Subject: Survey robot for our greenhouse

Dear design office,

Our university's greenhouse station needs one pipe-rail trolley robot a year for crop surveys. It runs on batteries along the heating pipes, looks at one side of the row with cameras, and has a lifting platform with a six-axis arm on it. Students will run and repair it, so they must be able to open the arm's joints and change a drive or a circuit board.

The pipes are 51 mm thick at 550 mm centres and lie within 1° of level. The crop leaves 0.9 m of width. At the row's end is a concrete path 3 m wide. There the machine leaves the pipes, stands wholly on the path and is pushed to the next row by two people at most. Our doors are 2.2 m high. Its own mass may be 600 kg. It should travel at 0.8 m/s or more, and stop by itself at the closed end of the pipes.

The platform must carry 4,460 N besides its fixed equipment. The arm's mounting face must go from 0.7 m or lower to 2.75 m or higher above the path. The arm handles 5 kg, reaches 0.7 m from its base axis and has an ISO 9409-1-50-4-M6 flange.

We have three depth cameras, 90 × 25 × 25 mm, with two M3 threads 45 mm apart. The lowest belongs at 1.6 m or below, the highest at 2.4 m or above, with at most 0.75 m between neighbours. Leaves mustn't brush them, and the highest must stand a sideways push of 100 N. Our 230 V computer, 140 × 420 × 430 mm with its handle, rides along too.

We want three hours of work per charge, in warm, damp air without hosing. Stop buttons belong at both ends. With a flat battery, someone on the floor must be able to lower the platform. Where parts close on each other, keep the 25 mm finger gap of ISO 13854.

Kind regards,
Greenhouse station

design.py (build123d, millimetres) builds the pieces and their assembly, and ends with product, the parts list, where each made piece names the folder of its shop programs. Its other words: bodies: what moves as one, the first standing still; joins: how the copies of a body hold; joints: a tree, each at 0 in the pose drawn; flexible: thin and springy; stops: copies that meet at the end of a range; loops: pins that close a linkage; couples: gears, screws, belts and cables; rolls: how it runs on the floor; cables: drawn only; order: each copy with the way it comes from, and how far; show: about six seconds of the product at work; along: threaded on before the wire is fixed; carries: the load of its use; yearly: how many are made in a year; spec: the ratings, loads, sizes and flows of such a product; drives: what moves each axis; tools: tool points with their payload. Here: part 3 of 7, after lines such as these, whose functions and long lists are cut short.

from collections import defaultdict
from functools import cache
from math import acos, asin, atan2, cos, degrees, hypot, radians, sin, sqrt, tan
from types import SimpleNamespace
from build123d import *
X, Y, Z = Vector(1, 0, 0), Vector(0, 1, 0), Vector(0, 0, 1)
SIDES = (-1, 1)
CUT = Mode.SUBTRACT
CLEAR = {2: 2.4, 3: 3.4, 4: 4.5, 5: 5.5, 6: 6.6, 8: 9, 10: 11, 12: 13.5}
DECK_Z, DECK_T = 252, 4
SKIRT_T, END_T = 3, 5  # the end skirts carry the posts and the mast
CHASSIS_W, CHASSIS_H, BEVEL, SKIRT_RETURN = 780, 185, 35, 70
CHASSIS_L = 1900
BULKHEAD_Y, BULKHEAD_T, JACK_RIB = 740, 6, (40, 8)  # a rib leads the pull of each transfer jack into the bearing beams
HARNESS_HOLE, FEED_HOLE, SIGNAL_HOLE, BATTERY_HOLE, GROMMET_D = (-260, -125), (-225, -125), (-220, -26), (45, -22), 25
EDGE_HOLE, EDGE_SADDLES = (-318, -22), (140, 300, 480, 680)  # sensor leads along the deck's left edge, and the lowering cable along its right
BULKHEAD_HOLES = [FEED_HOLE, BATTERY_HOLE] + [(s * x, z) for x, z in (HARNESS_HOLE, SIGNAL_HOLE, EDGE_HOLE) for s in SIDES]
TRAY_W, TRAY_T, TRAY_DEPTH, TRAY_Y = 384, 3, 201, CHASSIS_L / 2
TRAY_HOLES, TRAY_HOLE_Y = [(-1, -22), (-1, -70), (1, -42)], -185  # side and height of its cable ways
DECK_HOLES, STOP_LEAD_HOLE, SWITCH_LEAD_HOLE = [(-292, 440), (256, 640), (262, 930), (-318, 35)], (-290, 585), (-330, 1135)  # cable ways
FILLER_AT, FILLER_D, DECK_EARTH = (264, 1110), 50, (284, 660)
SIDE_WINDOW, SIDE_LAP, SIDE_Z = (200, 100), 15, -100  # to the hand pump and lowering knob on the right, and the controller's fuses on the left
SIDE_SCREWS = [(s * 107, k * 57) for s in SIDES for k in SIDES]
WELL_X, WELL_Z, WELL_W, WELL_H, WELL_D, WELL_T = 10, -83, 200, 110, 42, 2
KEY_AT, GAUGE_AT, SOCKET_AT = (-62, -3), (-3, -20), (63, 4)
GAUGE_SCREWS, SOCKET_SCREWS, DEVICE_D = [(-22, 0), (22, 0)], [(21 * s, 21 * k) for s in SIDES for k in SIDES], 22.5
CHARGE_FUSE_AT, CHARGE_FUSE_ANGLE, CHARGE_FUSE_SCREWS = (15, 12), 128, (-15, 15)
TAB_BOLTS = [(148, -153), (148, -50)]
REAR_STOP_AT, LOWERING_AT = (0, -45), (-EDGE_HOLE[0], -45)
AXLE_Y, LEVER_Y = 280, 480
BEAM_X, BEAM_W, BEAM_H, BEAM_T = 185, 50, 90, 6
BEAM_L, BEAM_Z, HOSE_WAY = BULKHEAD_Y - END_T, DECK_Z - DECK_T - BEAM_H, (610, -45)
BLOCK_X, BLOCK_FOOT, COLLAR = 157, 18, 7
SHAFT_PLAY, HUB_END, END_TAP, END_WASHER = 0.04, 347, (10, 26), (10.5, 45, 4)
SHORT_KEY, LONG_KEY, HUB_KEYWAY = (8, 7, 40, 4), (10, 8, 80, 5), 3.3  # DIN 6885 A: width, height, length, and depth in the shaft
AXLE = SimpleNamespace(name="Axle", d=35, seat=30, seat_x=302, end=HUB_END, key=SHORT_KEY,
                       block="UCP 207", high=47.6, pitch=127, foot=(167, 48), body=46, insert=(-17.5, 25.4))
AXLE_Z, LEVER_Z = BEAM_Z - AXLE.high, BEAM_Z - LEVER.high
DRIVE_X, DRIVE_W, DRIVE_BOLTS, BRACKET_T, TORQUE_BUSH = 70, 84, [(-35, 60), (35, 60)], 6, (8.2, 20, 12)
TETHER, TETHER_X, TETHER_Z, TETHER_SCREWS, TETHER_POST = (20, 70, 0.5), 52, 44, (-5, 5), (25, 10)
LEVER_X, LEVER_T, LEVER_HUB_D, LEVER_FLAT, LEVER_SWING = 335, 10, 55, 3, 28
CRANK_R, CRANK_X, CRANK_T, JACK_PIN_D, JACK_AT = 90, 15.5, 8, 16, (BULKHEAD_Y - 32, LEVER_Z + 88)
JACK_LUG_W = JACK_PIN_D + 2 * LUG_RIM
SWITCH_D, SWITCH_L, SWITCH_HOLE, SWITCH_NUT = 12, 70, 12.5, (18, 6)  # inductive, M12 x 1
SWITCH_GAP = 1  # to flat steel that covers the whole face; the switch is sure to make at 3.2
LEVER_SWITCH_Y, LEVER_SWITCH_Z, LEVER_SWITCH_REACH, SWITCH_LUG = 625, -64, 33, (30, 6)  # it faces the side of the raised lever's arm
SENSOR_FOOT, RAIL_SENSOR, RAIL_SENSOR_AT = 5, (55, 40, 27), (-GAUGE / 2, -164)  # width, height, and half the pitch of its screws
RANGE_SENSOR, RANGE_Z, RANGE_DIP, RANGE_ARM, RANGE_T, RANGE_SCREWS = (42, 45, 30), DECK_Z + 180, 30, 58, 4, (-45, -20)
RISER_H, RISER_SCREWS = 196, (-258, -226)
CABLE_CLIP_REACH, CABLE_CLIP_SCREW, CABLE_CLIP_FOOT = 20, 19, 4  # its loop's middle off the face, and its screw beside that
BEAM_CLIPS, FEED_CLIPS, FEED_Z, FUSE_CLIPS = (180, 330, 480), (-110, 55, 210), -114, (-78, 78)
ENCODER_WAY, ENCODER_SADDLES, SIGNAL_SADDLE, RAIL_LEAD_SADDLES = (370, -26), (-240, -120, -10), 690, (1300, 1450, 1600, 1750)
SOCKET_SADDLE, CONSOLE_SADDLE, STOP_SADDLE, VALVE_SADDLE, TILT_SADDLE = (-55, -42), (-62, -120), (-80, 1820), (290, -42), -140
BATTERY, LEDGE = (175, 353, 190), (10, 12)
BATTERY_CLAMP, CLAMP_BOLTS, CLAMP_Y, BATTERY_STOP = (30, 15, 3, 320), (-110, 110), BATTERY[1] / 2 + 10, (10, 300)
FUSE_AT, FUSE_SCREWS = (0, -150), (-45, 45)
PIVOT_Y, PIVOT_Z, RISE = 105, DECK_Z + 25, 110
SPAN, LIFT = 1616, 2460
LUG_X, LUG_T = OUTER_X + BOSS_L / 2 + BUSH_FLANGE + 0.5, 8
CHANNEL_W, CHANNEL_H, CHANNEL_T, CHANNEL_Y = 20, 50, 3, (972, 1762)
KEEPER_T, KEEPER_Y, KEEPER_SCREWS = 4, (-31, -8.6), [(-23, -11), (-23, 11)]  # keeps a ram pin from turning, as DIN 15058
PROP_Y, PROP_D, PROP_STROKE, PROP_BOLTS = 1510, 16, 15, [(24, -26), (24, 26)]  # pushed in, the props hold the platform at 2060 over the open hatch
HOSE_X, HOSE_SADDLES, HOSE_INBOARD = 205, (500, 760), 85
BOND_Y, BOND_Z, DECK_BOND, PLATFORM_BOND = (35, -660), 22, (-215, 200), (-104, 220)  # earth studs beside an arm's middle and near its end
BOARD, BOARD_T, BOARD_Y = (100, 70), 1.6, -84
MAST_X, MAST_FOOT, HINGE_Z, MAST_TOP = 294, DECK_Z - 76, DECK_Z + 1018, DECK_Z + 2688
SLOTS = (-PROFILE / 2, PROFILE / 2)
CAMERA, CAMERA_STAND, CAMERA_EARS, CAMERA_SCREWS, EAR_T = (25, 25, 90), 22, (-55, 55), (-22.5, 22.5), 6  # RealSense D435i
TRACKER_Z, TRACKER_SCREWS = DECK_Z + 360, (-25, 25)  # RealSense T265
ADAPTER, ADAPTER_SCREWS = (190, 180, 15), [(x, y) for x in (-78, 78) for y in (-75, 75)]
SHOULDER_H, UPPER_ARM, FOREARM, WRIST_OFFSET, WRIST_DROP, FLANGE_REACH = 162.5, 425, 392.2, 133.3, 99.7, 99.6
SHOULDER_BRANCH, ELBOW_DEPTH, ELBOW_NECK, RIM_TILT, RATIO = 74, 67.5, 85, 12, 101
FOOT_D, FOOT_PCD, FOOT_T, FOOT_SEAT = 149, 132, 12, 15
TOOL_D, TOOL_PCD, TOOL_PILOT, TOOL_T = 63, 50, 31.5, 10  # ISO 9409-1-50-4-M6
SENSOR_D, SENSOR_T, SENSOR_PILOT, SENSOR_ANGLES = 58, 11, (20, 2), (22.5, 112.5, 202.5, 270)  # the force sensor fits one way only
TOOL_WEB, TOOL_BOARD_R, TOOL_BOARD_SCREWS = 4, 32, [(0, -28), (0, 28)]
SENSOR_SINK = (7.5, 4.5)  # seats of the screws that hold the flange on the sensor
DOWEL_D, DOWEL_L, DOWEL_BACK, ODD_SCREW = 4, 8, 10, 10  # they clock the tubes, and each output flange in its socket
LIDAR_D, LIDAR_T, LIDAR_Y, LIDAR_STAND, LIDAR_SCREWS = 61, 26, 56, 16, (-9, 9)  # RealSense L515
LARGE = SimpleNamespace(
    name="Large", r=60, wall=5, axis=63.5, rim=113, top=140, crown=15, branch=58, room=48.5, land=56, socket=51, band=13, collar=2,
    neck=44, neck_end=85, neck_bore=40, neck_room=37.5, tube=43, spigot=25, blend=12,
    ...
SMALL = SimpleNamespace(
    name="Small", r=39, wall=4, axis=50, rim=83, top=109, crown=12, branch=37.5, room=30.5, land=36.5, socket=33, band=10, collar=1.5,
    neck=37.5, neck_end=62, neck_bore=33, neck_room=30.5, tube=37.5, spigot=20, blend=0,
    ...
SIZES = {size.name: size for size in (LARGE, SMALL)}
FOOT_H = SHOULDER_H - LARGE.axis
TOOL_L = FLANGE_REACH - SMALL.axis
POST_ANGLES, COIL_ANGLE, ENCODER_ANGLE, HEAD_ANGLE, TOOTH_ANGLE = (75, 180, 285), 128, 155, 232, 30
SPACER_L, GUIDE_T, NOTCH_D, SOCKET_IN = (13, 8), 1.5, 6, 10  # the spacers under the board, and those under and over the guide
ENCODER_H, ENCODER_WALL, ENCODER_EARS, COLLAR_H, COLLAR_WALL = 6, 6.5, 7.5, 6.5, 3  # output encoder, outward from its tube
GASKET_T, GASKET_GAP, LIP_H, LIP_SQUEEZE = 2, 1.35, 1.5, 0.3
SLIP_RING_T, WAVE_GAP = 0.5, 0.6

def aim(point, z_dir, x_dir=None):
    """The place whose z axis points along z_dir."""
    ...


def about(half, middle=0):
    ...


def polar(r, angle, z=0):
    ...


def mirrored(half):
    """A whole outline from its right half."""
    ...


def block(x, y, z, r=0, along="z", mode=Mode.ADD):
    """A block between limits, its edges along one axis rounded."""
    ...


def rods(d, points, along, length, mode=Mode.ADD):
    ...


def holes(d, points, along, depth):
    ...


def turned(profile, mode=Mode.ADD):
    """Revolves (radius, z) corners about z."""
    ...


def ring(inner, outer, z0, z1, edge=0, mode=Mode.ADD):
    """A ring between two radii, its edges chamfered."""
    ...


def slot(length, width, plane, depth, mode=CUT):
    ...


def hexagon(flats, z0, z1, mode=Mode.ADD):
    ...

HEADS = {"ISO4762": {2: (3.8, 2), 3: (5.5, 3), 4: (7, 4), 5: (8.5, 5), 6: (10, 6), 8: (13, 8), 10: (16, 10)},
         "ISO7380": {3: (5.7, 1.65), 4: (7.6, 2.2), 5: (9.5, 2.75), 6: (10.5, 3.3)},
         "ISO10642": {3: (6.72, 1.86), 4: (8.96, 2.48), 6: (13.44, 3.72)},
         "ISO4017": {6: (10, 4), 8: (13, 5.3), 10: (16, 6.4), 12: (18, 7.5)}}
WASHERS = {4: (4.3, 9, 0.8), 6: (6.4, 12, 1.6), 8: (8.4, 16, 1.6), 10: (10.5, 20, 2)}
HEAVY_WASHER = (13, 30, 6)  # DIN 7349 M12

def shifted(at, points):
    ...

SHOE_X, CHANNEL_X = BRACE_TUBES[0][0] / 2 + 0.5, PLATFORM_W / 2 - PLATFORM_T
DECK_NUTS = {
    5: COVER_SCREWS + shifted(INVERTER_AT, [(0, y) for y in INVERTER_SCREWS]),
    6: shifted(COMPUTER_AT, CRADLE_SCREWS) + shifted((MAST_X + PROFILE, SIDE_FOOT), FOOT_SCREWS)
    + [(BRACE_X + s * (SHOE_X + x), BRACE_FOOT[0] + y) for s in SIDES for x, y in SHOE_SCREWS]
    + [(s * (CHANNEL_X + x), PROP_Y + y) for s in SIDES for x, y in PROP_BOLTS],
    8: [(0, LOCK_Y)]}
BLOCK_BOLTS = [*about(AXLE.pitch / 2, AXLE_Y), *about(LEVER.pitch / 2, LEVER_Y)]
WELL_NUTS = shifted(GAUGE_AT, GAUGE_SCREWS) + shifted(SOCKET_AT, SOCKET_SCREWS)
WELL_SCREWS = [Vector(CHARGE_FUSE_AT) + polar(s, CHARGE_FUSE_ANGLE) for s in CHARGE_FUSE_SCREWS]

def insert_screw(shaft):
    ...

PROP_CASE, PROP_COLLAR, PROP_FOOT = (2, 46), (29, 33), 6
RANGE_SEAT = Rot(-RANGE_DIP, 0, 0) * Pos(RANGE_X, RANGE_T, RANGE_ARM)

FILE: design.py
@cache
def make_camera_bracket():
    """On the mast's left face, which is x = 0."""
    with BuildPart() as bracket:
        block((-EAR_T, 0), about(13), about(CAMERA_EARS[1] + 9), 6, "x")
        block((-CAMERA_STAND, 0), about(11), about(34), 5, "x")
        holes(CLEAR[6], [(0, 0, z) for z in CAMERA_EARS], -X, EAR_T)
        holes(CLEAR[3], [(0, 0, z) for z in CAMERA_SCREWS], -X, CAMERA_STAND)
        holes(6.5, [(0, 0, z) for z in CAMERA_SCREWS], -X, CAMERA_STAND - 5)
        block((-CAMERA_STAND + 4, -EAR_T), about(11), about(14), 3, "y", CUT)
    return bracket.part


@cache
def make_camera_glass():
    with BuildPart() as glass:
        slot(CAMERA[2] - 4, CAMERA[1] - 4, Plane((-CAMERA[0], 0, 0), x_dir=Z, z_dir=X), 1.5, Mode.ADD)
    return glass.part


@cache
def make_depth_camera():
    """Upright, looking along -x from its back at x = 0."""
    with BuildPart() as camera:
        slot(CAMERA[2], CAMERA[1], Plane((0, 0, 0), x_dir=Z, z_dir=-X), CAMERA[0], Mode.ADD)
        add(make_camera_glass(), mode=CUT)
        block((-14, -11), (-CAMERA[1] / 2, 1 - CAMERA[1] / 2), about(28), mode=CUT)
        holes(3, [(0, 0, z) for z in CAMERA_SCREWS], -X, 4)
    return camera.part


@cache
def make_tracker_bracket():
    with BuildPart() as bracket:
        block(about(34), (0, EAR_T), (-38, 12), 5, "y")
        block(about(34), (0, 10), about(12), 5, "y")
        holes(CLEAR[6], [(x, 0, -26) for x in SLOTS], Y, EAR_T)
        holes(CLEAR[3], [(x, 0, 0) for x in TRACKER_SCREWS], Y, 10)
        holes(6.5, [(x, 0, 0) for x in TRACKER_SCREWS], Y, 5)
    return bracket.part


@cache
def make_tracking_camera():
    with BuildPart() as camera:
        slot(108, 25, Plane((0, 0, 0), x_dir=X, z_dir=Y), 13, Mode.ADD)
        holes(14, [(x, 13, 0) for x in (-22, 42)], -Y, 1)
        holes(3, [(x, 0, 0) for x in TRACKER_SCREWS], Y, 4)
    return camera.part


# ---------------------------------------------------------------- Arm
# A joint's pieces have z along its axis from the output end to the cap, and x along the housing's branch.

FOOT_BOLTS = [polar(FOOT_PCD / 2, 45 + 90 * k) for k in range(4)]
FOOT_DOWELS = [polar(FOOT_PCD / 2, a) for a in (0, 180)]
FOOT_DOWEL_D, FOOT_DOWEL_DEPTH, FOOT_SLOT_L = 8, 11, 10
TOOL_BOLTS = [polar(TOOL_PCD / 2, 45 + 90 * k) for k in range(4)]
FOOT_GLAND_Z, TOOL_PLUG_Z = 58, 16
SENSOR_Z = TOOL_T - TOOL_L
WEB_Z = SENSOR_Z + SENSOR_T + TOOL_WEB
TOOL_BOARD_Z = WEB_Z + 2
SENSOR_BOLTS, SENSOR_MOUNTS = [polar(24, a) for a in SENSOR_ANGLES], [polar(18, a + 45) for a in SENSOR_ANGLES]


def circle_of(size, r, z, times=2):
    """A bolt circle. Those of the gear have enough screws to hold three times its peak torque by friction."""
    return [polar(r, (k + 0.5) * 360 / (times * size.count), z) for k in range(times * size.count)]


def radial_screws(size):
    """Where each countersunk screw of a receiver sits under its seal band, and the way it looks out. One stands off the pitch, so the flange fits one way only."""
    z = -(size.band + size.collar) / 2
    angles = [(k + 0.5) * 360 / size.count + ODD_SCREW * (k == 0) for k in range(size.count)]
    return [(polar(size.land - 0.4, a, z), polar(1, a)) for a in angles]


def receiver(size, at):
    """Machines the socket that takes a joint's output flange; the joint's origin is at."""
    with BuildPart() as waste:
        ring(0, size.r + 5, -size.collar, 5)
        ring(size.land, size.branch + 3, -size.band, 0)
        turned([(0, 0), (size.socket + 0.5, 0), (size.socket + 0.5, -size.collar), (size.socket, -size.collar - 0.5),
                (size.socket, -size.band), (0, -size.band)])
        for spot, out in radial_screws(size):
            add(aim(spot, out) * countersink(size.radial))
    add(at * waste.part, mode=CUT)


@cache
def countersink(d):
    head = HEADS["ISO10642"][d][0] / 2
    with BuildPart() as cutter:
        turned([(0, 1.3), (head + 1.3, 1.3), (CLEAR[d] / 2, CLEAR[d] / 2 - head), (CLEAR[d] / 2, -7), (0, -7)])
    return cutter.part


def branch_place(size, length):
    """The next joint's origin, on the end of a branch."""
    return aim((length, 0, size.axis), X, Y)


def rim_plane(size):
    return Plane((0, 0, size.rim), z_dir=Z.rotate(Axis.Y, -RIM_TILT))


def junction(part, r):
    """The edges where a branch meets a barrel of radius r."""
    on_barrel = lambda e: all(abs(hypot((e @ t).X, (e @ t).Y) - r) < 0.05 for t in (0.1, 0.5, 0.9))
    return part.edges().filter_by(lambda e: e.geom_type not in (GeomType.LINE, GeomType.CIRCLE) and on_barrel(e))


@cache
def band_stock(name, stock):
    size = SIZES[name]
    with BuildPart() as collar:
        turned([(0, -size.band), (size.branch - 0.2, -size.band), (size.land + 1.9, 1.2 - size.band), (size.land + 1.9, stock), (0, stock)])
    return collar.part


@cache
def housing_skin(name, length, to_tube, stock=0):
    """A barrel and its branch as cast, with stock on the ends that are machined."""
    size = SIZES[name]
    with BuildPart() as skin:
        rods(2 * size.r, [(0, 0, -stock)], Z, size.top + stock)
        with Locations(aim((0, 0, size.axis), X, Z)):
            Cylinder(size.neck if to_tube else size.branch, length + stock, align=(Align.CENTER, Align.CENTER, Align.MIN))
        if to_tube and size.blend:
            fillet(junction(skin, size.r), size.blend)
        if stock and not to_tube and size.branch < size.land + 2:
            add(branch_place(size, length) * band_stock(size.name, stock))
        split(bisect_by=rim_plane(size).offset(stock), keep=Keep.BOTTOM)
    return skin.part


@cache
def housing_room(name, length, to_tube, stock=0, past=1):
    """The cored room of a housing, with stock in the bores that are machined."""
    size = SIZES[name]
    (seat, seat_end), inside = size.flange_z[2:], size.r - size.wall
    with BuildPart() as room:
        rods(2 * inside, [(0, 0, 0)], Z, size.top + past)
        with Locations(aim((0, 0, size.axis), X, Z)):
            Cylinder(size.neck_room if to_tube else size.room, length + past, align=(Align.CENTER, Align.CENTER, Align.MIN))
        turned([(0, 0), (size.r - 1, 0), (size.r - 1, seat_end + 2), (inside, seat_end + 2), (inside, seat_end, 1.5), (0, seat_end)], CUT)
        turned([(0, -past), (size.flange + 0.05 - stock, -past), (size.flange + 0.05 - stock, seat - stock, 2.5 * bool(stock)), (size.sleeve + 0.5 - stock, seat - stock),
                (size.sleeve + 0.5 - stock, seat_end), (0, seat_end)])
    return room.part


@cache
def make_housing(name, length, to_tube):
    """A joint's housing, whose branch takes a tube or the next joint."""
    size = SIZES[name]
    seat, seat_end = size.flange_z[2:]
    with BuildPart() as housing:
        add(housing_skin(name, length, to_tube))
        add(housing_room(name, length, to_tube), mode=CUT)
        turned([(0, 0), (size.flange + 0.55, 0), (size.flange + 0.05, 0.5), (0, 0.5)], CUT)
        holes(size.bolt, circle_of(size, size.bolts, seat), Z, seat_end - seat)
        if to_tube:
            add(branch_place(size, length) * tube_socket(size.neck_bore, size.spigot), mode=CUT)
            holes(DOWEL_D, [(length - DOWEL_BACK, 0, size.axis)], -Z, size.neck + 1)
        else:
            receiver(size, branch_place(size, length))
    return housing.part


@cache
def tube_socket(r, depth):
    with BuildPart() as socket:
        turned([(0, 0), (r + 0.5, 0), (r, -0.5), (r, -depth), (0, -depth)])
    return socket.part


@cache
def elbow_body(wall=0, stock=0, past=0):
    """The elbow's skin, or with a wall the room inside it."""
    r, end = LARGE.branch - wall, -ELBOW_DEPTH - 48 + wall
    mouth = [(LARGE.room, past), (LARGE.room, -LARGE.band - 4), (r, -LARGE.band - 14)] if wall else [(r, stock - LARGE.collar)]
    with BuildPart() as body:
        turned([(0, mouth[0][1]), *mouth, (r, end + 4, 38 - wall), (0, end)])
        with Locations(aim((0, 0, -ELBOW_DEPTH), X, Z)):
            Cylinder(SMALL.neck_room if wall else SMALL.neck + 0.5, ELBOW_NECK + stock + past, align=(Align.CENTER, Align.CENTER, Align.MIN))
        if not wall:
            fillet(body.edges().filter_by(lambda e: e.geom_type not in (GeomType.LINE, GeomType.CIRCLE)), 8)
    return body.part


@cache
def make_elbow():
    """Takes the third joint's output flange at z = 0, and the forearm's tube along x."""
    with BuildPart() as elbow:
        add(elbow_body())
        add(elbow_body(LARGE.wall, past=1), mode=CUT)
        receiver(LARGE, Location())
        add(aim((ELBOW_NECK, 0, -ELBOW_DEPTH), X) * tube_socket(SMALL.neck_bore, SMALL.spigot), mode=CUT)
        holes(DOWEL_D, [(ELBOW_NECK - DOWEL_BACK, 0, -ELBOW_DEPTH)], Z, SMALL.neck + 1)
    return elbow.part


@cache
def make_arm_tube(name, length):
    """Bonded into a socket at each end, where a dowel sets the axes parallel."""
    size = SIZES[name]
    r, bore, reach = size.neck_bore - 0.05, size.neck_room, size.spigot - 0.5
    end = [(size.tube, length / 2), (r, length / 2), (r, length / 2 + reach - 0.5), (r - 0.5, length / 2 + reach), (bore, length / 2 + reach)]
    with BuildPart() as tube:
        turned(end + [(x, -z) for x, z in reversed(end)])
        holes(DOWEL_D, [(0, 0, z) for z in about(length / 2 + DOWEL_BACK)], X, r)
    return tube.part


UPPER_TUBE_L = UPPER_ARM - 2 * LARGE.neck_end
FOREARM_TUBE_L = FOREARM - ELBOW_NECK - SMALL.neck_end
ELBOW_DOWEL = (ELBOW_NECK - DOWEL_BACK, 0, SMALL.neck - ELBOW_DEPTH)


@cache
def make_arm_foot():
    """Four M8 on a 132 mm circle and two 8 mm dowels: one in a hole, the other in a slot that points at it."""
    with BuildPart() as foot:
        turned([(LARGE.socket, 0), (FOOT_D / 2 - 0.5, 0), (FOOT_D / 2, 0.5), (FOOT_D / 2, FOOT_T + 3, 4), (LARGE.branch, 36, 20), (LARGE.branch, FOOT_H), (LARGE.socket, FOOT_H)])
        receiver(LARGE, Pos(0, 0, FOOT_H))
        holes(CLEAR[8], FOOT_BOLTS, Z, FOOT_T)
        holes(FOOT_SEAT, [p + Z * FOOT_T for p in FOOT_BOLTS], Z, 40)
        holes(FOOT_DOWEL_D, FOOT_DOWELS[:1], Z, FOOT_DOWEL_DEPTH)
        slot(FOOT_SLOT_L, FOOT_DOWEL_D, Plane(FOOT_DOWELS[1], x_dir=X, z_dir=Z), FOOT_DOWEL_DEPTH)
        holes(16, [(0, 0, FOOT_GLAND_Z)], X, LARGE.branch)
        holes(24, [(LARGE.branch - 1.5, 0, FOOT_GLAND_Z)], X, 2)
    return foot.part


@cache
def make_arm_adapter():
    w, l, t = ADAPTER
    with BuildPart() as plate:
        block(about(w / 2), about(l / 2), (0, t), 8)
        holes(8, FOOT_BOLTS + FOOT_DOWELS, Z, t)
        holes(CLEAR[6], ADAPTER_SCREWS, Z, t)
        holes(11, [(x, y, t) for x, y in ADAPTER_SCREWS], -Z, 7)
    return plate.part

@cache
def make_tool_housing():
    """Holds the tool board above its web, and the force sensor below; its skirt stops short of the flange."""
    rim, pocket, pilot, ledge, seat = SENSOR_Z + 0.5, SENSOR_D / 2 + 1, SENSOR_PILOT[0] / 2, TOOL_BOARD_R - 8, WEB_Z - TOOL_WEB
    with BuildPart() as housing:
        turned([(SMALL.socket, 0), (SMALL.branch, 0), (SMALL.branch, rim), (pocket, rim), (pocket, seat), (pilot + 0.5, seat), (pilot, seat + 0.5),
                (pilot, WEB_Z), (ledge, WEB_Z), (ledge, TOOL_BOARD_Z), (SMALL.socket, TOOL_BOARD_Z)])
        receiver(SMALL, Location())
        with Locations(*[p + Z * WEB_Z for p in SENSOR_MOUNTS]):
            CounterSinkHole(CLEAR[4] / 2, HEADS["ISO10642"][4][0] / 2, TOOL_WEB, 90)
        holes(3, [(x, y, seat) for x, y in TOOL_BOARD_SCREWS], Z, TOOL_BOARD_Z - seat)
        holes(8, [(0, 0, -TOOL_PLUG_Z)], X, SMALL.branch)
    return housing.part


@cache
def make_force_sensor():
    """Its measuring face is z = 0"""
    pilot, high = SENSOR_PILOT
    with BuildPart() as sensor:
        ring(0, SENSOR_D / 2, 0, SENSOR_T)
        ring(0, pilot / 2 - 0.01, -high, SENSOR_T + high)
        holes(4, SENSOR_BOLTS, Z, 6)
        holes(4, [p + Z * SENSOR_T for p in SENSOR_MOUNTS], -Z, 6)
    return sensor.part


@cache
def make_tool_board():
    with BuildPart() as board:
        ring(4, TOOL_BOARD_R, 0, BOARD_T)
        holes(3.2, TOOL_BOARD_SCREWS, Z, BOARD_T)
    return board.part


@cache
def make_tool_flange():
    """ISO 9409-1-50-4-M6 on the face toward -z. It touches only the force sensor."""
    face, r, pilot, bore = -TOOL_L, TOOL_D / 2, TOOL_PILOT / 2, SENSOR_PILOT[0] / 2
    with BuildPart() as tool:
        turned([(bore + 0.5, SENSOR_Z), (SMALL.branch, SENSOR_Z), (SMALL.branch, face + 9.5), (SMALL.branch - 3, face + 6.5), (r, face + 6.5), (r, face + 0.5), (r - 0.5, face),
                (pilot + 0.5, face), (pilot, face + 0.5), (pilot, face + 6), (bore, face + 6), (bore, SENSOR_Z - 0.5)])
        holes(6, [p + Z * face for p in [*TOOL_BOLTS, X * TOOL_PCD / 2]], Z, TOOL_T)
        holes(CLEAR[4], [p + Z * face for p in SENSOR_BOLTS], Z, TOOL_T)
        holes(SENSOR_SINK[0], [p + Z * face for p in SENSOR_BOLTS], Z, SENSOR_SINK[1])
    return tool.part


@cache
def make_tool_plug():
    with BuildPart() as plug:
        rods(8, [(0, 0, -7)], Z, 16)
        hexagon(10, 0, 3)
    return plug.part


@cache
def make_lidar_bracket():
    """z runs out from the tool flange's face."""
    with BuildPart() as bracket:
        turned([(0, -4), (TOOL_PILOT / 2 - 0.7, -4), (TOOL_PILOT / 2 - 0.2, -3.5), (TOOL_PILOT / 2 - 0.2, 0), (TOOL_D / 2, 0), (TOOL_D / 2, 6), (0, 6)])
        block(about(9), (0, LIDAR_Y), (0, 6))
        rods(34, [(0, LIDAR_Y, 0)], Z, LIDAR_STAND)
        holes(CLEAR[6], TOOL_BOLTS, Z, 6)
        holes(CLEAR[3], [(x, LIDAR_Y) for x in LIDAR_SCREWS], Z, LIDAR_STAND)
        holes(6.5, [(x, LIDAR_Y) for x in LIDAR_SCREWS], Z, LIDAR_STAND - 5)
    return bracket.part


@cache
def make_lidar_camera():
    with BuildPart() as lidar:
        turned([(0, 0), (LIDAR_D / 2, 0, 5), (LIDAR_D / 2, LIDAR_T - 2), (0, LIDAR_T - 2)])
        holes(3, [(x, 0) for x in LIDAR_SCREWS], Z, 4)
    return lidar.part


@cache
def make_joint_cap(name):
    size = SIZES[name]
    wall, low, plate = 2, size.rim - 20, cap_z(size)
    seats = [polar(size.posts, a, plate) for a in POST_ANGLES]
    with BuildPart() as cap:
        turned([(size.r, low), (size.r, size.top - 3, size.crown), (0.4 * size.r, size.top, 30), (0, size.top), (0, size.top - wall), (0.4 * size.r, size.top - wall, 30),
                (size.r - wall, size.top - 3 - wall, size.crown - wall), (size.r - wall, low)])
        split(bisect_by=rim_plane(size).offset(GASKET_GAP), keep=Keep.TOP)
        rods(9, seats, Z, size.top - plate - 2.5)
        holes(CLEAR[3], seats, Z, 4)
        holes(6.2, [p + Z * 4 for p in seats], Z, 20)
    return cap.part


@cache
def make_cap_gasket(name):
    """Foam on the housing's slanted rim, drawn free; the cap squeezes it by a third"""
    size = SIZES[name]
    longer = 2 * size.r * (1 / cos(radians(RIM_TILT)) - 1)
    with BuildPart() as gasket:
        for r, mode in ((size.r - 0.3, Mode.ADD), (size.r - size.wall + 0.3, CUT)):
            slot(round(2 * r + longer, 1), 2 * r, Plane.XY, GASKET_T, mode)
    return gasket.part


def board_z(size):
    return size.rear[1] + SPACER_L[0]


def guide_z(size):
    return board_z(size) + BOARD_T + SPACER_L[1]


def cap_z(size):
    return guide_z(size) + GUIDE_T + SPACER_L[1]


def front_bearing_z(size):
    return size.gear_end + 2


@cache
def make_seal_band(name):
    """Drawn free: two per cent under the size of the land that it is stretched over, with a greased lip that the next housing squeezes by a fifth."""
    size = SIZES[name]
    bore, r = 0.979 * size.land, size.r - 0.5
    with BuildPart() as band:
        turned([(bore, -size.band), (r, -size.band), (r, LIP_SQUEEZE), (r - 1, LIP_SQUEEZE), (r - 1.5, LIP_SQUEEZE - LIP_H), (bore, LIP_SQUEEZE - LIP_H)])
    return band.part


@cache
def make_output_flange(name):
    """Its hub centres it in the gear, and is a long seat with a shoulder for the wire tube"""
    size = SIZES[name]
    r, end, rim, seat, (hub, top) = size.socket - 0.03, 0.5 - size.band, size.socket - 2 * size.radial, size.wire[0], size.hub
    with BuildPart() as output:
        turned([(size.wire[1], -1), (seat, -1), (seat, top - 0.5), (seat + 0.5, top), (hub - 0.52, top), (hub - 0.02, top - 0.5), (hub - 0.02, 1),
                (size.output - 1, 1), (size.output - 1, -0.5), (size.land, -0.5), (size.land, -size.collar), (r, -size.collar),
                (r, end + 0.5), (r - 0.5, end), (rim, end), (rim, -size.web), (size.wire[1] + 1, -size.web), (size.wire[1], 1 - size.web)])
        holes(CLEAR[size.out_bolt], circle_of(size, size.out_bolts, 1), -Z, size.web + 1)
        for spot, out in radial_screws(size):
            holes(size.radial, [spot], -out, size.land - rim + 1)
    return output.part


@cache
def make_wire_tube(name):
    """Leads the wires through the rotor, and turns the output encoder, whose bearings carry its far end"""
    size = SIZES[name]
    outer, inner = size.wire
    with BuildPart() as tube:
        ring(inner, outer - SHAFT_PLAY / 2, -1, guide_z(size) + GUIDE_T + COLLAR_H, 0.3)
    return tube.part


@cache
def make_gear_case(name):
    """Circular spline and outer ring of the crossed roller bearing"""
    size = SIZES[name]
    z0, z1 = size.flange_z[:2]
    with BuildPart() as case:
        turned([(size.output + 0.05, z0), (size.flange, z0), (size.flange, z1), (size.gear, z1), (size.gear, size.gear_end), (size.output - 1, size.gear_end),
                (size.output - 1, size.output_end + 0.2), (size.output + 0.05, size.output_end + 0.2)])
        holes(CLEAR[size.bolt], circle_of(size, size.bolts, z0), Z, z1 - z0)
        holes(HEADS["ISO4762"][size.bolt][0] + 0.3, circle_of(size, size.bolts, z0), Z, size.bolt + 0.5)
    return case.part


@cache
def make_flexspline(name):
    """The cup on the inner ring of the crossed roller bearing"""
    size = SIZES[name]
    bore, cup, end = size.hub[0], size.wave[0] + 0.2, size.wave[2]
    with BuildPart() as spline:
        turned([(bore, 1), (size.output, 1), (size.output, size.output_end), (cup + 1, size.output_end), (cup + 1, end), (cup, end), (cup, size.output_end + 1), (bore, size.output_end + 1)])
        holes(size.out_bolt, circle_of(size, size.out_bolts, 1), Z, size.output_end - 2)
    return spline.part


@cache
def make_wave_generator(name):
    size = SIZES[name]
    with BuildPart() as wave:
        ring(size.bearing[0] / 2 - 0.01, *size.wave, 0.5)
    return wave.part


def coil_screws(size):
    return [Vector(size.star[0] + 2 + size.coil[0] / 2, s * (size.coil[1] / 2 + 2.5), size.rear[1]).rotate(Axis.Z, COIL_ANGLE) for s in SIDES]


def encoder_screws(size, z):
    return [polar(size.wire[0] + ENCODER_EARS, a, z) for a in POST_ANGLES]


@cache
def make_motor_sleeve(name):
    """Carries the stator, the rear bearing, the brake and the board"""
    size = SIZES[name]
    (_, z0, z1, _), (wall, end), seat, stator = size.flange_z, size.rear, size.bearing[1] / 2 + 0.02, size.stator
    shoulder, floor = front_bearing_z(size) + size.bearing[2] - 1, wall + size.bearing[2] + WAVE_GAP
    with BuildPart() as sleeve:
        turned([(size.gear + 0.52, z0), (size.flange, z0), (size.flange, z1), (size.sleeve, z1), (size.sleeve, end - 0.5), (size.sleeve - 0.5, end),
                (seat - 2, end), (seat - 2, floor), (seat, floor), (seat, wall + 0.4), (seat + 0.4, wall), (stator[0] - 2, wall), (stator[0] - 2, stator[3]),
                (stator[0] + 0.03, stator[3]), (stator[0] + 0.03, shoulder), (size.gear + 0.02, shoulder), (size.gear + 0.02, z0 + 0.5)])
        holes(CLEAR[size.bolt], circle_of(size, size.bolts, z0), Z, z1 - z0)
        holes(3, [polar(size.posts, a, end) for a in POST_ANGLES], -Z, end - wall)
        holes(2, coil_screws(size), -Z, end - wall)
        holes(size.lead_hole, [(*size.motor, end)], -Z, end - stator[3])
    return sleeve.part


@cache
def make_bearing_plate(name):
    size = SIZES[name]
    z0, z1, seat = size.gear_end, front_bearing_z(size) + size.bearing[2], size.bearing[1] / 2 - 0.005
    with BuildPart() as plate:
        turned([(seat - 1.5, z0), (size.gear, z0), (size.gear, z1 - 1.3), (size.gear - 0.3, z1 - 1), (seat + 4, z1 - 1), (seat + 4, z1), (seat + 0.4, z1),
                (seat, z1 - 0.4), (seat, front_bearing_z(size)), (seat - 1.5, front_bearing_z(size))])
    return plate.part


@cache
def make_rotor_shaft(name, stock=0):
    size = SIZES[name]
    r, bore = size.bearing[0] / 2 + 0.005 + stock, size.wire[0] + 0.75
    z0, z1, z2, z3 = size.wave[1], front_bearing_z(size) + size.bearing[2], size.rear[0], size.rear[1] + size.star[1] + 6
    with BuildPart() as shaft:
        turned([(bore, z0), (r - 0.4, z0), (r, z0 + 0.4), (r, z1), (size.journal - 0.02, z1), (size.journal - 0.02, z2), (r, z2), (r, z3 - 0.4), (r - 0.4, z3), (bore, z3)])
    return shaft.part


@cache
def make_stator(name):
    outer, inner, z0, z1 = SIZES[name].stator
    with BuildPart() as stator:
        ring(inner, outer, z0, z1)
    return stator.part


@cache
def make_rotor(name):
    size = SIZES[name]
    with BuildPart() as rotor:
        ring(size.journal, size.stator[1] - 0.5, size.stator[2] + 1, size.stator[3] - 1)
    return rotor.part


@cache
def make_bearing_ring(name, outer):
    bore, outside, width = SIZES[name].bearing
    middle = (bore + outside) / 4
    with BuildPart() as race:
        ring(*((middle - 0.7, outside / 2) if outer else (bore / 2, middle - 0.8)), 0, width)
    return race.part


@cache
def make_brake_star(name):
    """The solenoid's pin drops between its teeth when power is lost. They widen toward their tips, so that the flank that meets the pin
    lies along it and can't push it out. The star slips on its ring above the joint's peak torque and below what the gear bears"""
    size = SIZES[name]
    tip, t = size.star
    root = max(tip - 6, size.bearing[0] / 2 + 2.5)
    flank = [(r, TOOTH_ANGLE / 2 - degrees(asin(t / 2 / r))) for r in (root, tip)]
    with BuildPart() as star:
        with BuildSketch():
            Circle(root)
            with PolarLocations(0, 6):
                Polygon((0, 0), *[tuple(polar(r, a))[:2] for r, a in [(r, -a) for r, a in flank] + flank[::-1]], align=None)
        extrude(amount=t)
        holes(size.bearing[0] + 2 * SLIP_RING_T, [(0, 0, 0)], Z, t)
    return star.part


@cache
def make_brake_solenoid(name):
    """It faces the star along -x"""
    size = SIZES[name]
    (l, w, h), x = size.coil, size.star[0] + 2
    feet = [(x + l / 2, s * (w / 2 + 2.5)) for s in SIDES]
    with BuildPart() as solenoid:
        block((x, x + l), about(w / 2), (0, h))
        block(about(2.5, x + l / 2), about(w / 2 + 4.8), (0, 1), 1)
        holes(size.star[1] + 0.06, [(x, 0, 2 + size.star[1] / 2)], X, l - 1)
        holes(CLEAR[2], feet, Z, 1)
    return solenoid.part


@cache
def make_brake_pin(name):
    """Drawn pulled in, as it is with the arm switched on. A slipping star bends it with 85 MPa at most"""
    size = SIZES[name]
    tip, t = size.star
    with BuildPart() as pin:
        rods(t, [(tip + 0.5, 0, 2 + t / 2)], X, size.coil[0] + 0.5)
    return pin.part


@cache
def make_slip_ring(name):
    """A corrugated band between rotor shaft and star, drawn plain"""
    size = SIZES[name]
    with BuildPart() as band:
        ring(size.bearing[0] / 2 - 0.02, size.bearing[0] / 2 + SLIP_RING_T + 0.025, 0, size.star[1])
    return band.part


@cache
def make_encoder_ring(bore, outside):
    with BuildPart() as disc:
        ring(bore, outside, 0, 4)
    return disc.part


@cache
def make_read_head(r, height, rim):
    """Stands outside the radius r, and reaches in to read a ring's rim"""
    with BuildPart() as head:
        block((r + 1, r + 7), about(5), (0, height), 1)
        block((rim + 0.5, r + 2), about(3), (height - 3, height))
    return head.part


@cache
def make_output_encoder(name):
    """The case, which hangs under the guide at z = 0 and holds the read head and two bearings"""
    size = SIZES[name]
    with BuildPart() as case:
        ring(size.wire[0] + COLLAR_WALL + 0.05, size.wire[0] + ENCODER_WALL, -ENCODER_H, 0)
        rods(5, encoder_screws(size, 0), -Z, ENCODER_H)
        holes(2, encoder_screws(size, 0), -Z, 5)
    return case.part


@cache
def make_output_encoder_hub(name):
    """Carries the magnetic ring; its set screw stands above the guide"""
    r = SIZES[name].wire[0]
    with BuildPart() as hub:
        ring(r, r + COLLAR_WALL, -ENCODER_H, GUIDE_T + COLLAR_H, 0.3)
        holes(3, [(0, 0, GUIDE_T + COLLAR_H - 2.5)], -X, r + COLLAR_WALL)
    return hub.part


@cache
def make_joint_board(name):
    """It goes in upside down: its electronics face the motor, and all of its sockets the cap. Two notches let leads up past its edge"""
    size = SIZES[name]
    with BuildPart() as board:
        ring(size.wire[0] + 1, size.board, 0, BOARD_T)
        if size.board_flat < size.board:
            block((size.board_flat, size.board), about(size.board), (0, BOARD_T), mode=CUT)
        holes(3.2, [polar(size.posts, a) for a in POST_ANGLES], Z, BOARD_T)
        holes(NOTCH_D, [polar(size.board, -a) for a in (COIL_ANGLE, HEAD_ANGLE)], Z, BOARD_T)
    return board.part


@cache
def make_wire_guide(name):
    """A spider that carries the output encoder and keeps the twisting wires off the board; its own spacers clamp it, not the cap"""
    size = SIZES[name]
    with BuildPart() as guide:
        ring(0, size.wire[0] + ENCODER_WALL, 0, GUIDE_T)
        for a in POST_ANGLES:
            slot(size.posts + 9, 9, Plane(polar(size.posts / 2, a), x_dir=polar(1, a), z_dir=Z), GUIDE_T, Mode.ADD)
        holes(2 * (size.wire[0] + COLLAR_WALL) + 1, [(0, 0, 0)], Z, GUIDE_T)
        holes(CLEAR[2], encoder_screws(size, 0), Z, GUIDE_T)
        holes(CLEAR[3], [polar(size.posts, a) for a in POST_ANGLES], Z, GUIDE_T)
    return guide.part


# ---------------------------------------------------------------- Where the pieces go, in the order of assembly

places, bodies, joins = defaultdict(list), defaultdict(list), []
joints, loops, couples, drives, stops = [], [], [], [], []
SCREW_NAMES = {"ISO4762": "Cap screw", "ISO7380": "Button screw", "ISO10642": "Countersunk screw", "ISO4017": "Hex bolt"}
CAP, BUTTON, SUNK, HEX = SCREW_NAMES
HERE, TURNED = Location(), Rot(0, 0, 180)
ENDS = (HERE, Pos(0, CHASSIS_L, 0) * TURNED)
ON_DECK = Pos(0, 0, DECK_Z)


class Bench:
    """A group that is built aside. Places and ways are given in its frame; its pieces go on its body unless they name another."""

    def __init__(self, name, body, frame=HERE):
        self.name, self.body, self.frame, self.steps = name, body, frame, []

    def point(self, *xyz):
        return [round(c, 4) for c in (self.frame * Pos(Vector(*xyz))).position]

    def way(self, direction):
        return [round(c, 6) + 0.0 for c in Vector(direction).transform(Plane(self.frame).reverse_transform, is_direction=True)]

    def copy(self, piece, at, body=None):
        places[piece].append(self.frame * at)
        name = f"{piece}-{len(places[piece])}"
        bodies[body or self.body].append(name)
        return name

    def step(self, names, way=None, travel=0, **more):
        self.steps.append({"put": names, **({"from": self.way(way), "travel": travel} if way is not None else {}), **more})
        return names

    def put(self, piece, at=HERE, way=None, travel=40, body=None, **joined):
        """One copy; weld=[...], press=[...] and the like name what it is joined to."""
        name = self.step([self.copy(piece, at, body)], way, travel)[0]
        joins.extend([name, other, kind] for kind, others in joined.items() for other in others)
        return name

    def lead(self, piece, at, moves, body=None, **joined):
        """One copy, whose way out is several straight moves."""
        name = self.put(piece, at, body=body, **joined)
        self.path(moves)
        return name

    def path(self, moves):
        self.steps[-1]["path"] = [[round(c * move.length, 3) for c in self.way(move)] for move in moves]

    def unit(self, parts, way=None, travel=40):
        """The parts of one bought unit, each (piece, place) or (piece, place, body)."""
        return self.step([self.copy(*part) for part in parts], way, travel)

    def fixed(self, piece, spots, way, travel, kind, to):
        """Several copies in one step, each joined to the same piece."""
        names = self.step([self.copy(piece, at) for at in spots], way, travel)
        joins.extend([to, name, kind] for name in names)

    def weld_nuts(self, d, points, away, sheet):
        self.fixed(f"Weld nut M{d}", [aim(p, away) for p in points], away, d + 2, "weld", sheet)

    def clinch_nuts(self, d, points, away, sheet):
        self.fixed(f"Clinch nut M{d}", [aim(p, away) for p in points], away, 3, "press", sheet)

    def saddles(self, points, out, run, on, travel=10):
        """For cables that pass along run."""
        self.fixed("Cable saddle", [aim(p, out, run.cross(out)) for p in points], out, travel, "glue", on)

    def cable_clips(self, d, points, out, up):
        """For a bundle d across; each has its screw toward up. Both come in from below."""
        for piece, offset in ((f"Cable clip {d}", Vector()), ("Button screw M5x10", up * CABLE_CLIP_SCREW + out * CABLE_CLIP_FOOT)):
            self.step([self.copy(piece, aim(Vector(p) + offset, out, up)) for p in points])
            self.path([60 * out, -200 * Z])

    def strap(self, piece, at, tube, body=None):
        """Closed round a tube by its own head or hooks, and listed as tied"""
        joins.append([*self.step([self.copy(piece, at, body)], in_place="tied"), tube, "tie"])

    def earth(self, at, out, toward, on):
        """A ring terminal on a welded stud."""
        self.put("Earth stud", aim(at, out), out, 12, weld=[on])
        self.put("Earth lug", aim(Vector(at) + out, out, toward), out, 12)
        self.nuts(5, [Vector(at) + out * 2], out)

    def switch(self, face, toward, reach, t):
        """A proximity switch between two nuts, whose face stands so far through a wall t thick."""
        self.put("Proximity switch", aim(face, toward), -toward, reach + t + 2)
        self.put("Switch nut", aim(Vector(face) - toward * (reach + t), -toward), -toward, SWITCH_L - reach)
        self.put("Switch nut", aim(Vector(face) - toward * reach, toward), toward, reach + 2)

    def sensor(self, piece, size, at, out, along):
        self.put(piece, aim(at, out, along), out, 20)
        self.screws(BUTTON, 5, 10, [Vector(at) + along * s + out * SENSOR_FOOT for s in about(size[2])], -out)

    def screws(self, standard, d, length, points, along, body=None, clear=2):
        """Those without a lock nut go in with medium threadlocker."""
        piece = f"{SCREW_NAMES[standard]} M{d}x{length}"
        return self.step([self.copy(piece, aim(p, -along), body) for p in points], -along, length + clear)

    def set_screw(self, hub, shaft_d, z, d=6, body=None):
        """Through a hub, which lies at that place, onto its shaft."""
        at = hub * aim((-shaft_d / 2 - d, 0, z), -X)
        self.put(f"Set screw M{d}x{d}", at, Plane(at).z_dir, 2 * d, body)

    def nuts(self, d, points, away, body=None):
        return self.step([self.copy(f"Lock nut M{d}", aim(p, away), body) for p in points], away, 2 * d)

    def washers(self, d, points, away, body=None):
        self.step([self.copy(f"Washer M{d}", aim(p, away), body) for p in points], away, 4 * d)
        return [Vector(p) + away * WASHERS[d][2] for p in points]

    def slot_nuts(self, points, out, slide, travel, piece="Slot nut"):
        """Nuts under points on a profile's face, pushed in from the end that slide points to."""
        return self.step([self.copy(piece, aim(p, out, slide.cross(out))) for p in points], slide, travel)

    def device(self, piece, at, out, t, up=None):
        name = self.put(piece, aim(at, out, up), out, 36)
        self.put("Panel nut", aim(Vector(at) - out * t, -out), -out, 32)
        return name

    def grommet(self, at, out, t, wall):
        self.put(f"Grommet {t} mm", aim(Vector(at) - out * t, out), out, t + 6, snap=[wall])

    def pin(self, piece, at, grip, half, way=X, body=None, clip="Circlip 25", then=(), clear=2):
        """A pivot pin along way, with a circlip each side; then is the rest of its way out."""
        name = self.lead(piece, aim(at, way), [way * (2 * half + clear), *then], body)
        for out in (-way, way):
            self.lead(clip, aim(Vector(at) + out * (grip + 0.25), out), [out * (half - grip + clear), *then], body, snap=[name])

    def kept_pin(self, piece, at, grip, body=None):
        """A ram pin along x, locked to its right lug by a keeper, so that it turns only in the bushes."""
        self.put(piece, aim(at, X, -Y), X, 2 * grip + 3, body)
        self.put("Pin keeper", Pos(at + X * grip), Z, 40, body)
        self.screws(CAP, 6, 10, [at + Vector(grip + KEEPER_T, y, z) for y, z in KEEPER_SCREWS], -X, body)

    def mount(self, group, way=None, travel=0, **more):
        self.steps.append({"group": group.name, "steps": group.steps})
        self.step(["@" + group.name], way, travel, **more)

    def joint(self, name, kind, on, moves, at, axis, limits=None, **more):
        joints.append({"name": name, "type": kind, "on": on, "moves": moves, "at": self.point(at), "axis": self.way(axis), **({"range": list(limits)} if limits else {}), **more})

    def loop(self, first, second, at, **more):
        loops.append({"between": [first, second], "at": self.point(at), "axis": [1, 0, 0], **more})


def under(points, z):
    return [(x, y, z) for x, y in points]


# The chassis is welded upside down on its deck
chassis = Bench("chassis", "chassis")
deck = chassis.put("Deck", ON_DECK)
for d, points in DECK_NUTS.items():
    chassis.weld_nuts(d, under(points, DECK_Z - DECK_T), -Z, deck)
skirts = [chassis.put(piece, end * ON_DECK, -Z, 200, weld=[deck]) for piece, end in zip(("Front skirt", "Rear skirt"), ENDS)]
sides = []
for s, hand in zip(SIDES, ("left", "right")):
    group = Bench(f"{hand} skirt", "chassis", ON_DECK)
    sides.append(group.put("Side skirt", Pos(s * (CHASSIS_W - SKIRT_T) / 2, 0, 0)))
    group.clinch_nuts(4, [(s * (CHASSIS_W / 2 - SKIRT_T), *p) for p in shifted((TRAY_Y, SIDE_Z), SIDE_SCREWS)], X * -s, sides[-1])
    chassis.mount(group, -Z, 200)
    joins.extend([sides[-1], other, "weld"] for other in (deck, *skirts))
bulkheads = [chassis.put("Bulkhead", end * Pos(0, BULKHEAD_Y, DECK_Z), -Z, 220, weld=[deck, *sides]) for end in ENDS]
battery_tray = chassis.put("Battery tray", Pos(0, TRAY_Y, DECK_Z), -Z, 220, weld=[deck, *bulkheads])
wall, floor = TRAY_W / 2, DECK_Z - TRAY_DEPTH + TRAY_T
for s in SIDES:
    at = Pos(s * (BATTERY[0] + 0.2 + BATTERY_STOP[0] / 2), TRAY_Y, floor + BATTERY_STOP[0] / 2)
    chassis.lead("Battery stop", at, [-30 * s * X, 220 * Z], weld=[battery_tray])
for x in CLAMP_BOLTS:
    for s in SIDES:
        chassis.put("Weld nut M6", Pos(x, TRAY_Y + s * CLAMP_Y, floor), Z, 220, weld=[battery_tray])
WELL = aim((WELL_X, END_T + WELL_D, DECK_Z + WELL_Z), -Y, X)
recess = Bench("switch well", "chassis", WELL)
well = recess.put("Switch well")
recess.clinch_nuts(4, WELL_NUTS, -Z, well)
chassis.mount(recess, -Z, 200)
joins.append([well, skirts[0], "weld"])
webs = []
for end, skirt, bulkhead in zip(ENDS, skirts, bulkheads):
    lugs = [chassis.put("Jack lug", end * Pos(s * (CRANK_X + LUG_T / 2), *JACK_AT) * Rot(-90, 0, 0), -Z, 200, weld=[bulkhead]) for s in SIDES]
    rib = chassis.put("Jack rib", end * Pos(0, BULKHEAD_Y - JACK_RIB[0] / 2, JACK_AT[1] - (JACK_LUG_W + JACK_RIB[1]) / 2), -Z, 200, weld=[bulkhead, *lugs])
    for s, hand in zip(SIDES, ("Left", "Right")):
        group = Bench(f"{hand.lower()} beam at {skirt}", "chassis", end)
        beam = group.put(f"{hand} bearing beam", Pos(s * BEAM_X, END_T, BEAM_Z))
        for y in BLOCK_BOLTS:
            group.put("Weld nut M12", Pos(s * BLOCK_X, y, BEAM_Z + BEAM_T), Z, 20, weld=[beam])
        chassis.mount(group, -Z, 200)
        joins.extend([beam, other, "weld"] for other in (deck, skirt, bulkhead, rib))
        webs.append((group.point(s * BEAM_X, HOSE_WAY[0], DECK_Z + HOSE_WAY[1]), Vector(group.way(X * s)), beam))
BRACKET = Vector(DRIVE_X - (DRIVE_W + TORQUE_BUSH[2]) / 2, CHASSIS_L - AXLE_Y, AXLE_Z)
drive_bracket = chassis.put("Drive bracket", Pos(BRACKET), -Z, 200, weld=[deck])
tether_post = chassis.put("Tether post", Pos(TETHER_X, AXLE_Y + TETHER[1], AXLE_Z + TETHER_Z + TETHER[2]), -Z, 200, weld=[deck])
LEVER_SWITCH_X = SWITCH_GAP + LEVER_T / 2 - LEVER_X
LEVER_SWITCHES = [Vector(LEVER_SWITCH_X, y, DECK_Z + LEVER_SWITCH_Z) for y in (LEVER_SWITCH_Y, CHASSIS_L - LEVER_SWITCH_Y)]
for face in LEVER_SWITCHES:
    chassis.put("Switch lug", Pos(face + X * LEVER_SWITCH_REACH), -Z, 200, weld=[deck])
for x, z in mirrored(TAB_BOLTS):
    chassis.lead("Weld nut M10", aim((x, END_T, DECK_Z + z), Y), [100 * Y, X * -x / 2, -200 * Z], weld=[skirts[0]])
for z in RISER_SCREWS:
    chassis.lead("Weld nut M6", aim((-MAST_X - SLOTS[0], END_T, DECK_Z + RISER_H + z), Y), [30 * Y, -200 * Z], weld=[skirts[0]])
channels = {}
for s, turn in zip(SIDES, (TURNED, HERE)):
    chassis.put("Deck lug", Pos(s * (LUG_X + LUG_T / 2), PIVOT_Y, PIVOT_Z) * Rot(180, 0, 0), Z, 60, weld=[deck])
    channels[s] = Pos(s * CHANNEL_X, sum(CHANNEL_Y) / 2, 0) * turn
    chassis.put("Deck channel", Pos(0, 0, PIVOT_Z) * channels[s], Z, 60, weld=[deck])
# The slider passes the face of the lift's switch, which therefore sits in a welded nut, locked by a second
LIFT_SWITCH_NUT = Vector(-CHANNEL_X, PIVOT_Y + SPAN, PIVOT_Z)
LIFT_SWITCH = LIFT_SWITCH_NUT + X * (CHANNEL_T - 0.5)
chassis.put("Switch nut", aim(LIFT_SWITCH_NUT, -X), -X, 10, weld=["Deck channel-1"])
for at in (DECK_EARTH, DECK_BOND):
    chassis.earth((*at, DECK_Z), Z, -Y, deck)
for x, y in (*DECK_HOLES, STOP_LEAD_HOLE, SWITCH_LEAD_HOLE):
    chassis.grommet((x, y, DECK_Z), Z, DECK_T, deck)
chassis.put("Filler plug", Pos(*FILLER_AT, DECK_Z), Z, 15, press=[deck])
chassis.saddles([(HOSE_X, y, DECK_Z) for y in HOSE_SADDLES], Z, Y, deck)
for s, turn, hand in zip(SIDES, (TURNED, HERE), ("left", "right")):
    prop = Bench(f"{hand} prop", "chassis", Pos(s * CHANNEL_X, PROP_Y, PIVOT_Z) * turn)
    prop.steps = chassis.steps
    parts = prop.unit([("Prop case", HERE), ("Prop bolt", aim((0, 0, 0), X), prop.name)], X, 10)
    prop.screws(HEX, 6, 16, under(PROP_BOLTS, DECK_Z - PIVOT_Z + PROP_FOOT), -Z)
    prop.joint(prop.name, "slide", "chassis", prop.name, (PROP_CASE[0], 0, 0), -X, (0, PROP_STROKE), holds_by=parts)
chassis.put("Proximity switch", aim(LIFT_SWITCH, X), -X, 12)
chassis.put("Switch nut", aim(LIFT_SWITCH_NUT - X * SWITCH_NUT[1], -X), -X, SWITCH_L)
for face in LEVER_SWITCHES:
    chassis.switch(face, -X, LEVER_SWITCH_REACH, SWITCH_LUG[1])
chassis.sensor("Rail sensor", RAIL_SENSOR, (RAIL_SENSOR_AT[0], CHASSIS_L - END_T, DECK_Z + RAIL_SENSOR_AT[1]), -Y, X)
chassis.sensor("Rail sensor", RAIL_SENSOR, (RAIL_SENSOR_AT[0], END_T, DECK_Z + RAIL_SENSOR_AT[1]), Y, X)
RISER = Pos(-MAST_X, 0, DECK_Z + RISER_H) * TURNED
chassis.put("Range riser", RISER, -Y, 10)
chassis.screws(HEX, 6, 16, [(RISER * Pos(SLOTS[0], RANGE_T, z)).position for z in RISER_SCREWS], Y)
console_lookout = Bench("console lookout", "chassis", RISER * RANGE_SEAT)
console_lookout.steps = chassis.steps
console_lookout.sensor("Range sensor", RANGE_SENSOR, (0, 0, 0), Y, Z)
BUSH_ENDS = [BRACKET + Vector(-TORQUE_BUSH[2] / 2, y, z) for y, z in DRIVE_BOLTS]
chassis.fixed("Torque bush", [aim(p, X) for p in BUSH_ENDS], -X, 15, "press", drive_bracket)
for end, bulkhead, out in zip(ENDS, bulkheads, (-Y, Y)):
    for x, z in BULKHEAD_HOLES:
        chassis.grommet((end * Pos(x, BULKHEAD_Y, DECK_Z + z)).position, out, BULKHEAD_T, bulkhead)
for s, z in TRAY_HOLES:
    chassis.grommet((s * wall, TRAY_Y + TRAY_HOLE_Y, DECK_Z + z), X * s, TRAY_T, battery_tray)
for at, out, beam in webs:
    chassis.grommet(at, out, BEAM_T, beam)
chassis.grommet((-BEAM_X, ENCODER_WAY[0], DECK_Z + ENCODER_WAY[1]), -X, BEAM_T, "Left bearing beam-1")

# Screwed clips hold the heavy leads, and bonded saddles the light ones
fixings = Bench("fixings", "chassis", ON_DECK)
fixings.steps = chassis.steps
for d, stations in ((22, BEAM_CLIPS), (14, [CHASSIS_L - y for y in BEAM_CLIPS])):
    fixings.cable_clips(d, [(BEAM_T - BEAM_X, y, HOSE_WAY[1]) for y in stations], X, Z)
fixings.cable_clips(12, [(x, BULKHEAD_Y, FEED_Z) for x in FEED_CLIPS], -Y, Z)
fixings.cable_clips(10, [(x, BULKHEAD_Y, FUSE_AT[1]) for x in FUSE_CLIPS], -Y, -Z)
fixings.saddles([(SIGNAL_HOLE[0], y, -DECK_T) for y in (SIGNAL_SADDLE, *RAIL_LEAD_SADDLES)], -Z, Y, deck, 200)
fixings.saddles(under([STOP_SADDLE] + [(x, ENCODER_WAY[0]) for x in ENCODER_SADDLES], -DECK_T), -Z, X, deck, 200)
fixings.saddles([(s * EDGE_HOLE[0], y, -DECK_T) for s in SIDES for y in EDGE_SADDLES], -Z, Y, deck, 200)
fixings.saddles([(TETHER_X, AXLE_Y + TETHER[1] + TETHER_POST[1] / 2, -75)], Y, Z, tether_post)
fixings.saddles([(x, END_T + WELL_D, z) for x, z in (SOCKET_SADDLE, CONSOLE_SADDLE)], Y, X, well)
fixings.saddles([(VALVE_SADDLE[0], BULKHEAD_Y + BULKHEAD_T, VALVE_SADDLE[1])], Y, X, bulkheads[0])
fixings.saddles([(TILT_SADDLE, CHASSIS_L - BULKHEAD_Y, FUSE_AT[1])], Y, X, bulkheads[1])

panel = Bench("panel", "chassis", WELL * Pos(0, 0, WELL_T))
panel.steps = chassis.steps
panel.device("Key switch", KEY_AT, Z, WELL_T, X)
for piece, at, screws, t in (("Charge gauge", GAUGE_AT, GAUGE_SCREWS, 3), ("Charge socket", SOCKET_AT, SOCKET_SCREWS, 4)):
    panel.put(piece, Pos(*at), Z, 80)
    panel.screws(BUTTON, 4, 10, under(shifted(at, screws), t), -Z)
panel.put("Charge fuse", aim((*CHARGE_FUSE_AT, -WELL_T), -Z, polar(1, CHARGE_FUSE_ANGLE)), -Z, 30)
panel.screws(BUTTON, 3, 6, WELL_SCREWS, -Z)
chassis.device("Stop button", (REAR_STOP_AT[0], CHASSIS_L, DECK_Z + REAR_STOP_AT[1]), Y, END_T)
chassis.device("Lowering pull", (LOWERING_AT[0], 0, DECK_Z + LOWERING_AT[1]), -Y, END_T)


def pillow_blocks(bench, shaft, turn=0):
    """On a shaft that is drawn turned so far."""
    piece = "Pillow block" if shaft is AXLE else "Lever pillow block"
    for s in SIDES:
        at = Rot(-turn, 0, 0) * aim((s * BLOCK_X, 0, 0), X * -s, Y * -s)
        bench.unit([(piece, at, "chassis"), (f"{piece} insert", at * Rot(0, 0, 90))], X * s, 230)
        bench.set_screw(at * Rot(0, 0, 90), shaft.d, insert_screw(shaft))


def fit_key(bench, seat):
    d, at, key = seat
    bench.put("Parallel key" if key is SHORT_KEY else "Long parallel key", aim((at, 0, d / 2 - key[3]), Z, X), Z, 10)


def end_bolt(bench, s):
    bench.put("End washer", aim(X * s * HUB_END, X * s), X * s, 10)
    bench.screws(HEX, 10, 20, [X * s * (HUB_END + END_WASHER[2])], X * -s)

def bolt_up(shaft, y):
    """Bolts a shaft's two pillow blocks to the beams."""
    feet = [(s * BLOCK_X, at, BEAM_Z - BLOCK_FOOT) for s in SIDES for at in about(shaft.pitch / 2, y)]
    chassis.step([chassis.copy("Heavy washer M12", aim(p, -Z)) for p in feet], -Z, 20)  # thick enough to bridge the slots
    chassis.screws(HEX, 12, 40, [Vector(p) - Z * HEAVY_WASHER[2] for p in feet], Z)


wheels = [["near axle"], ["far axle"]]
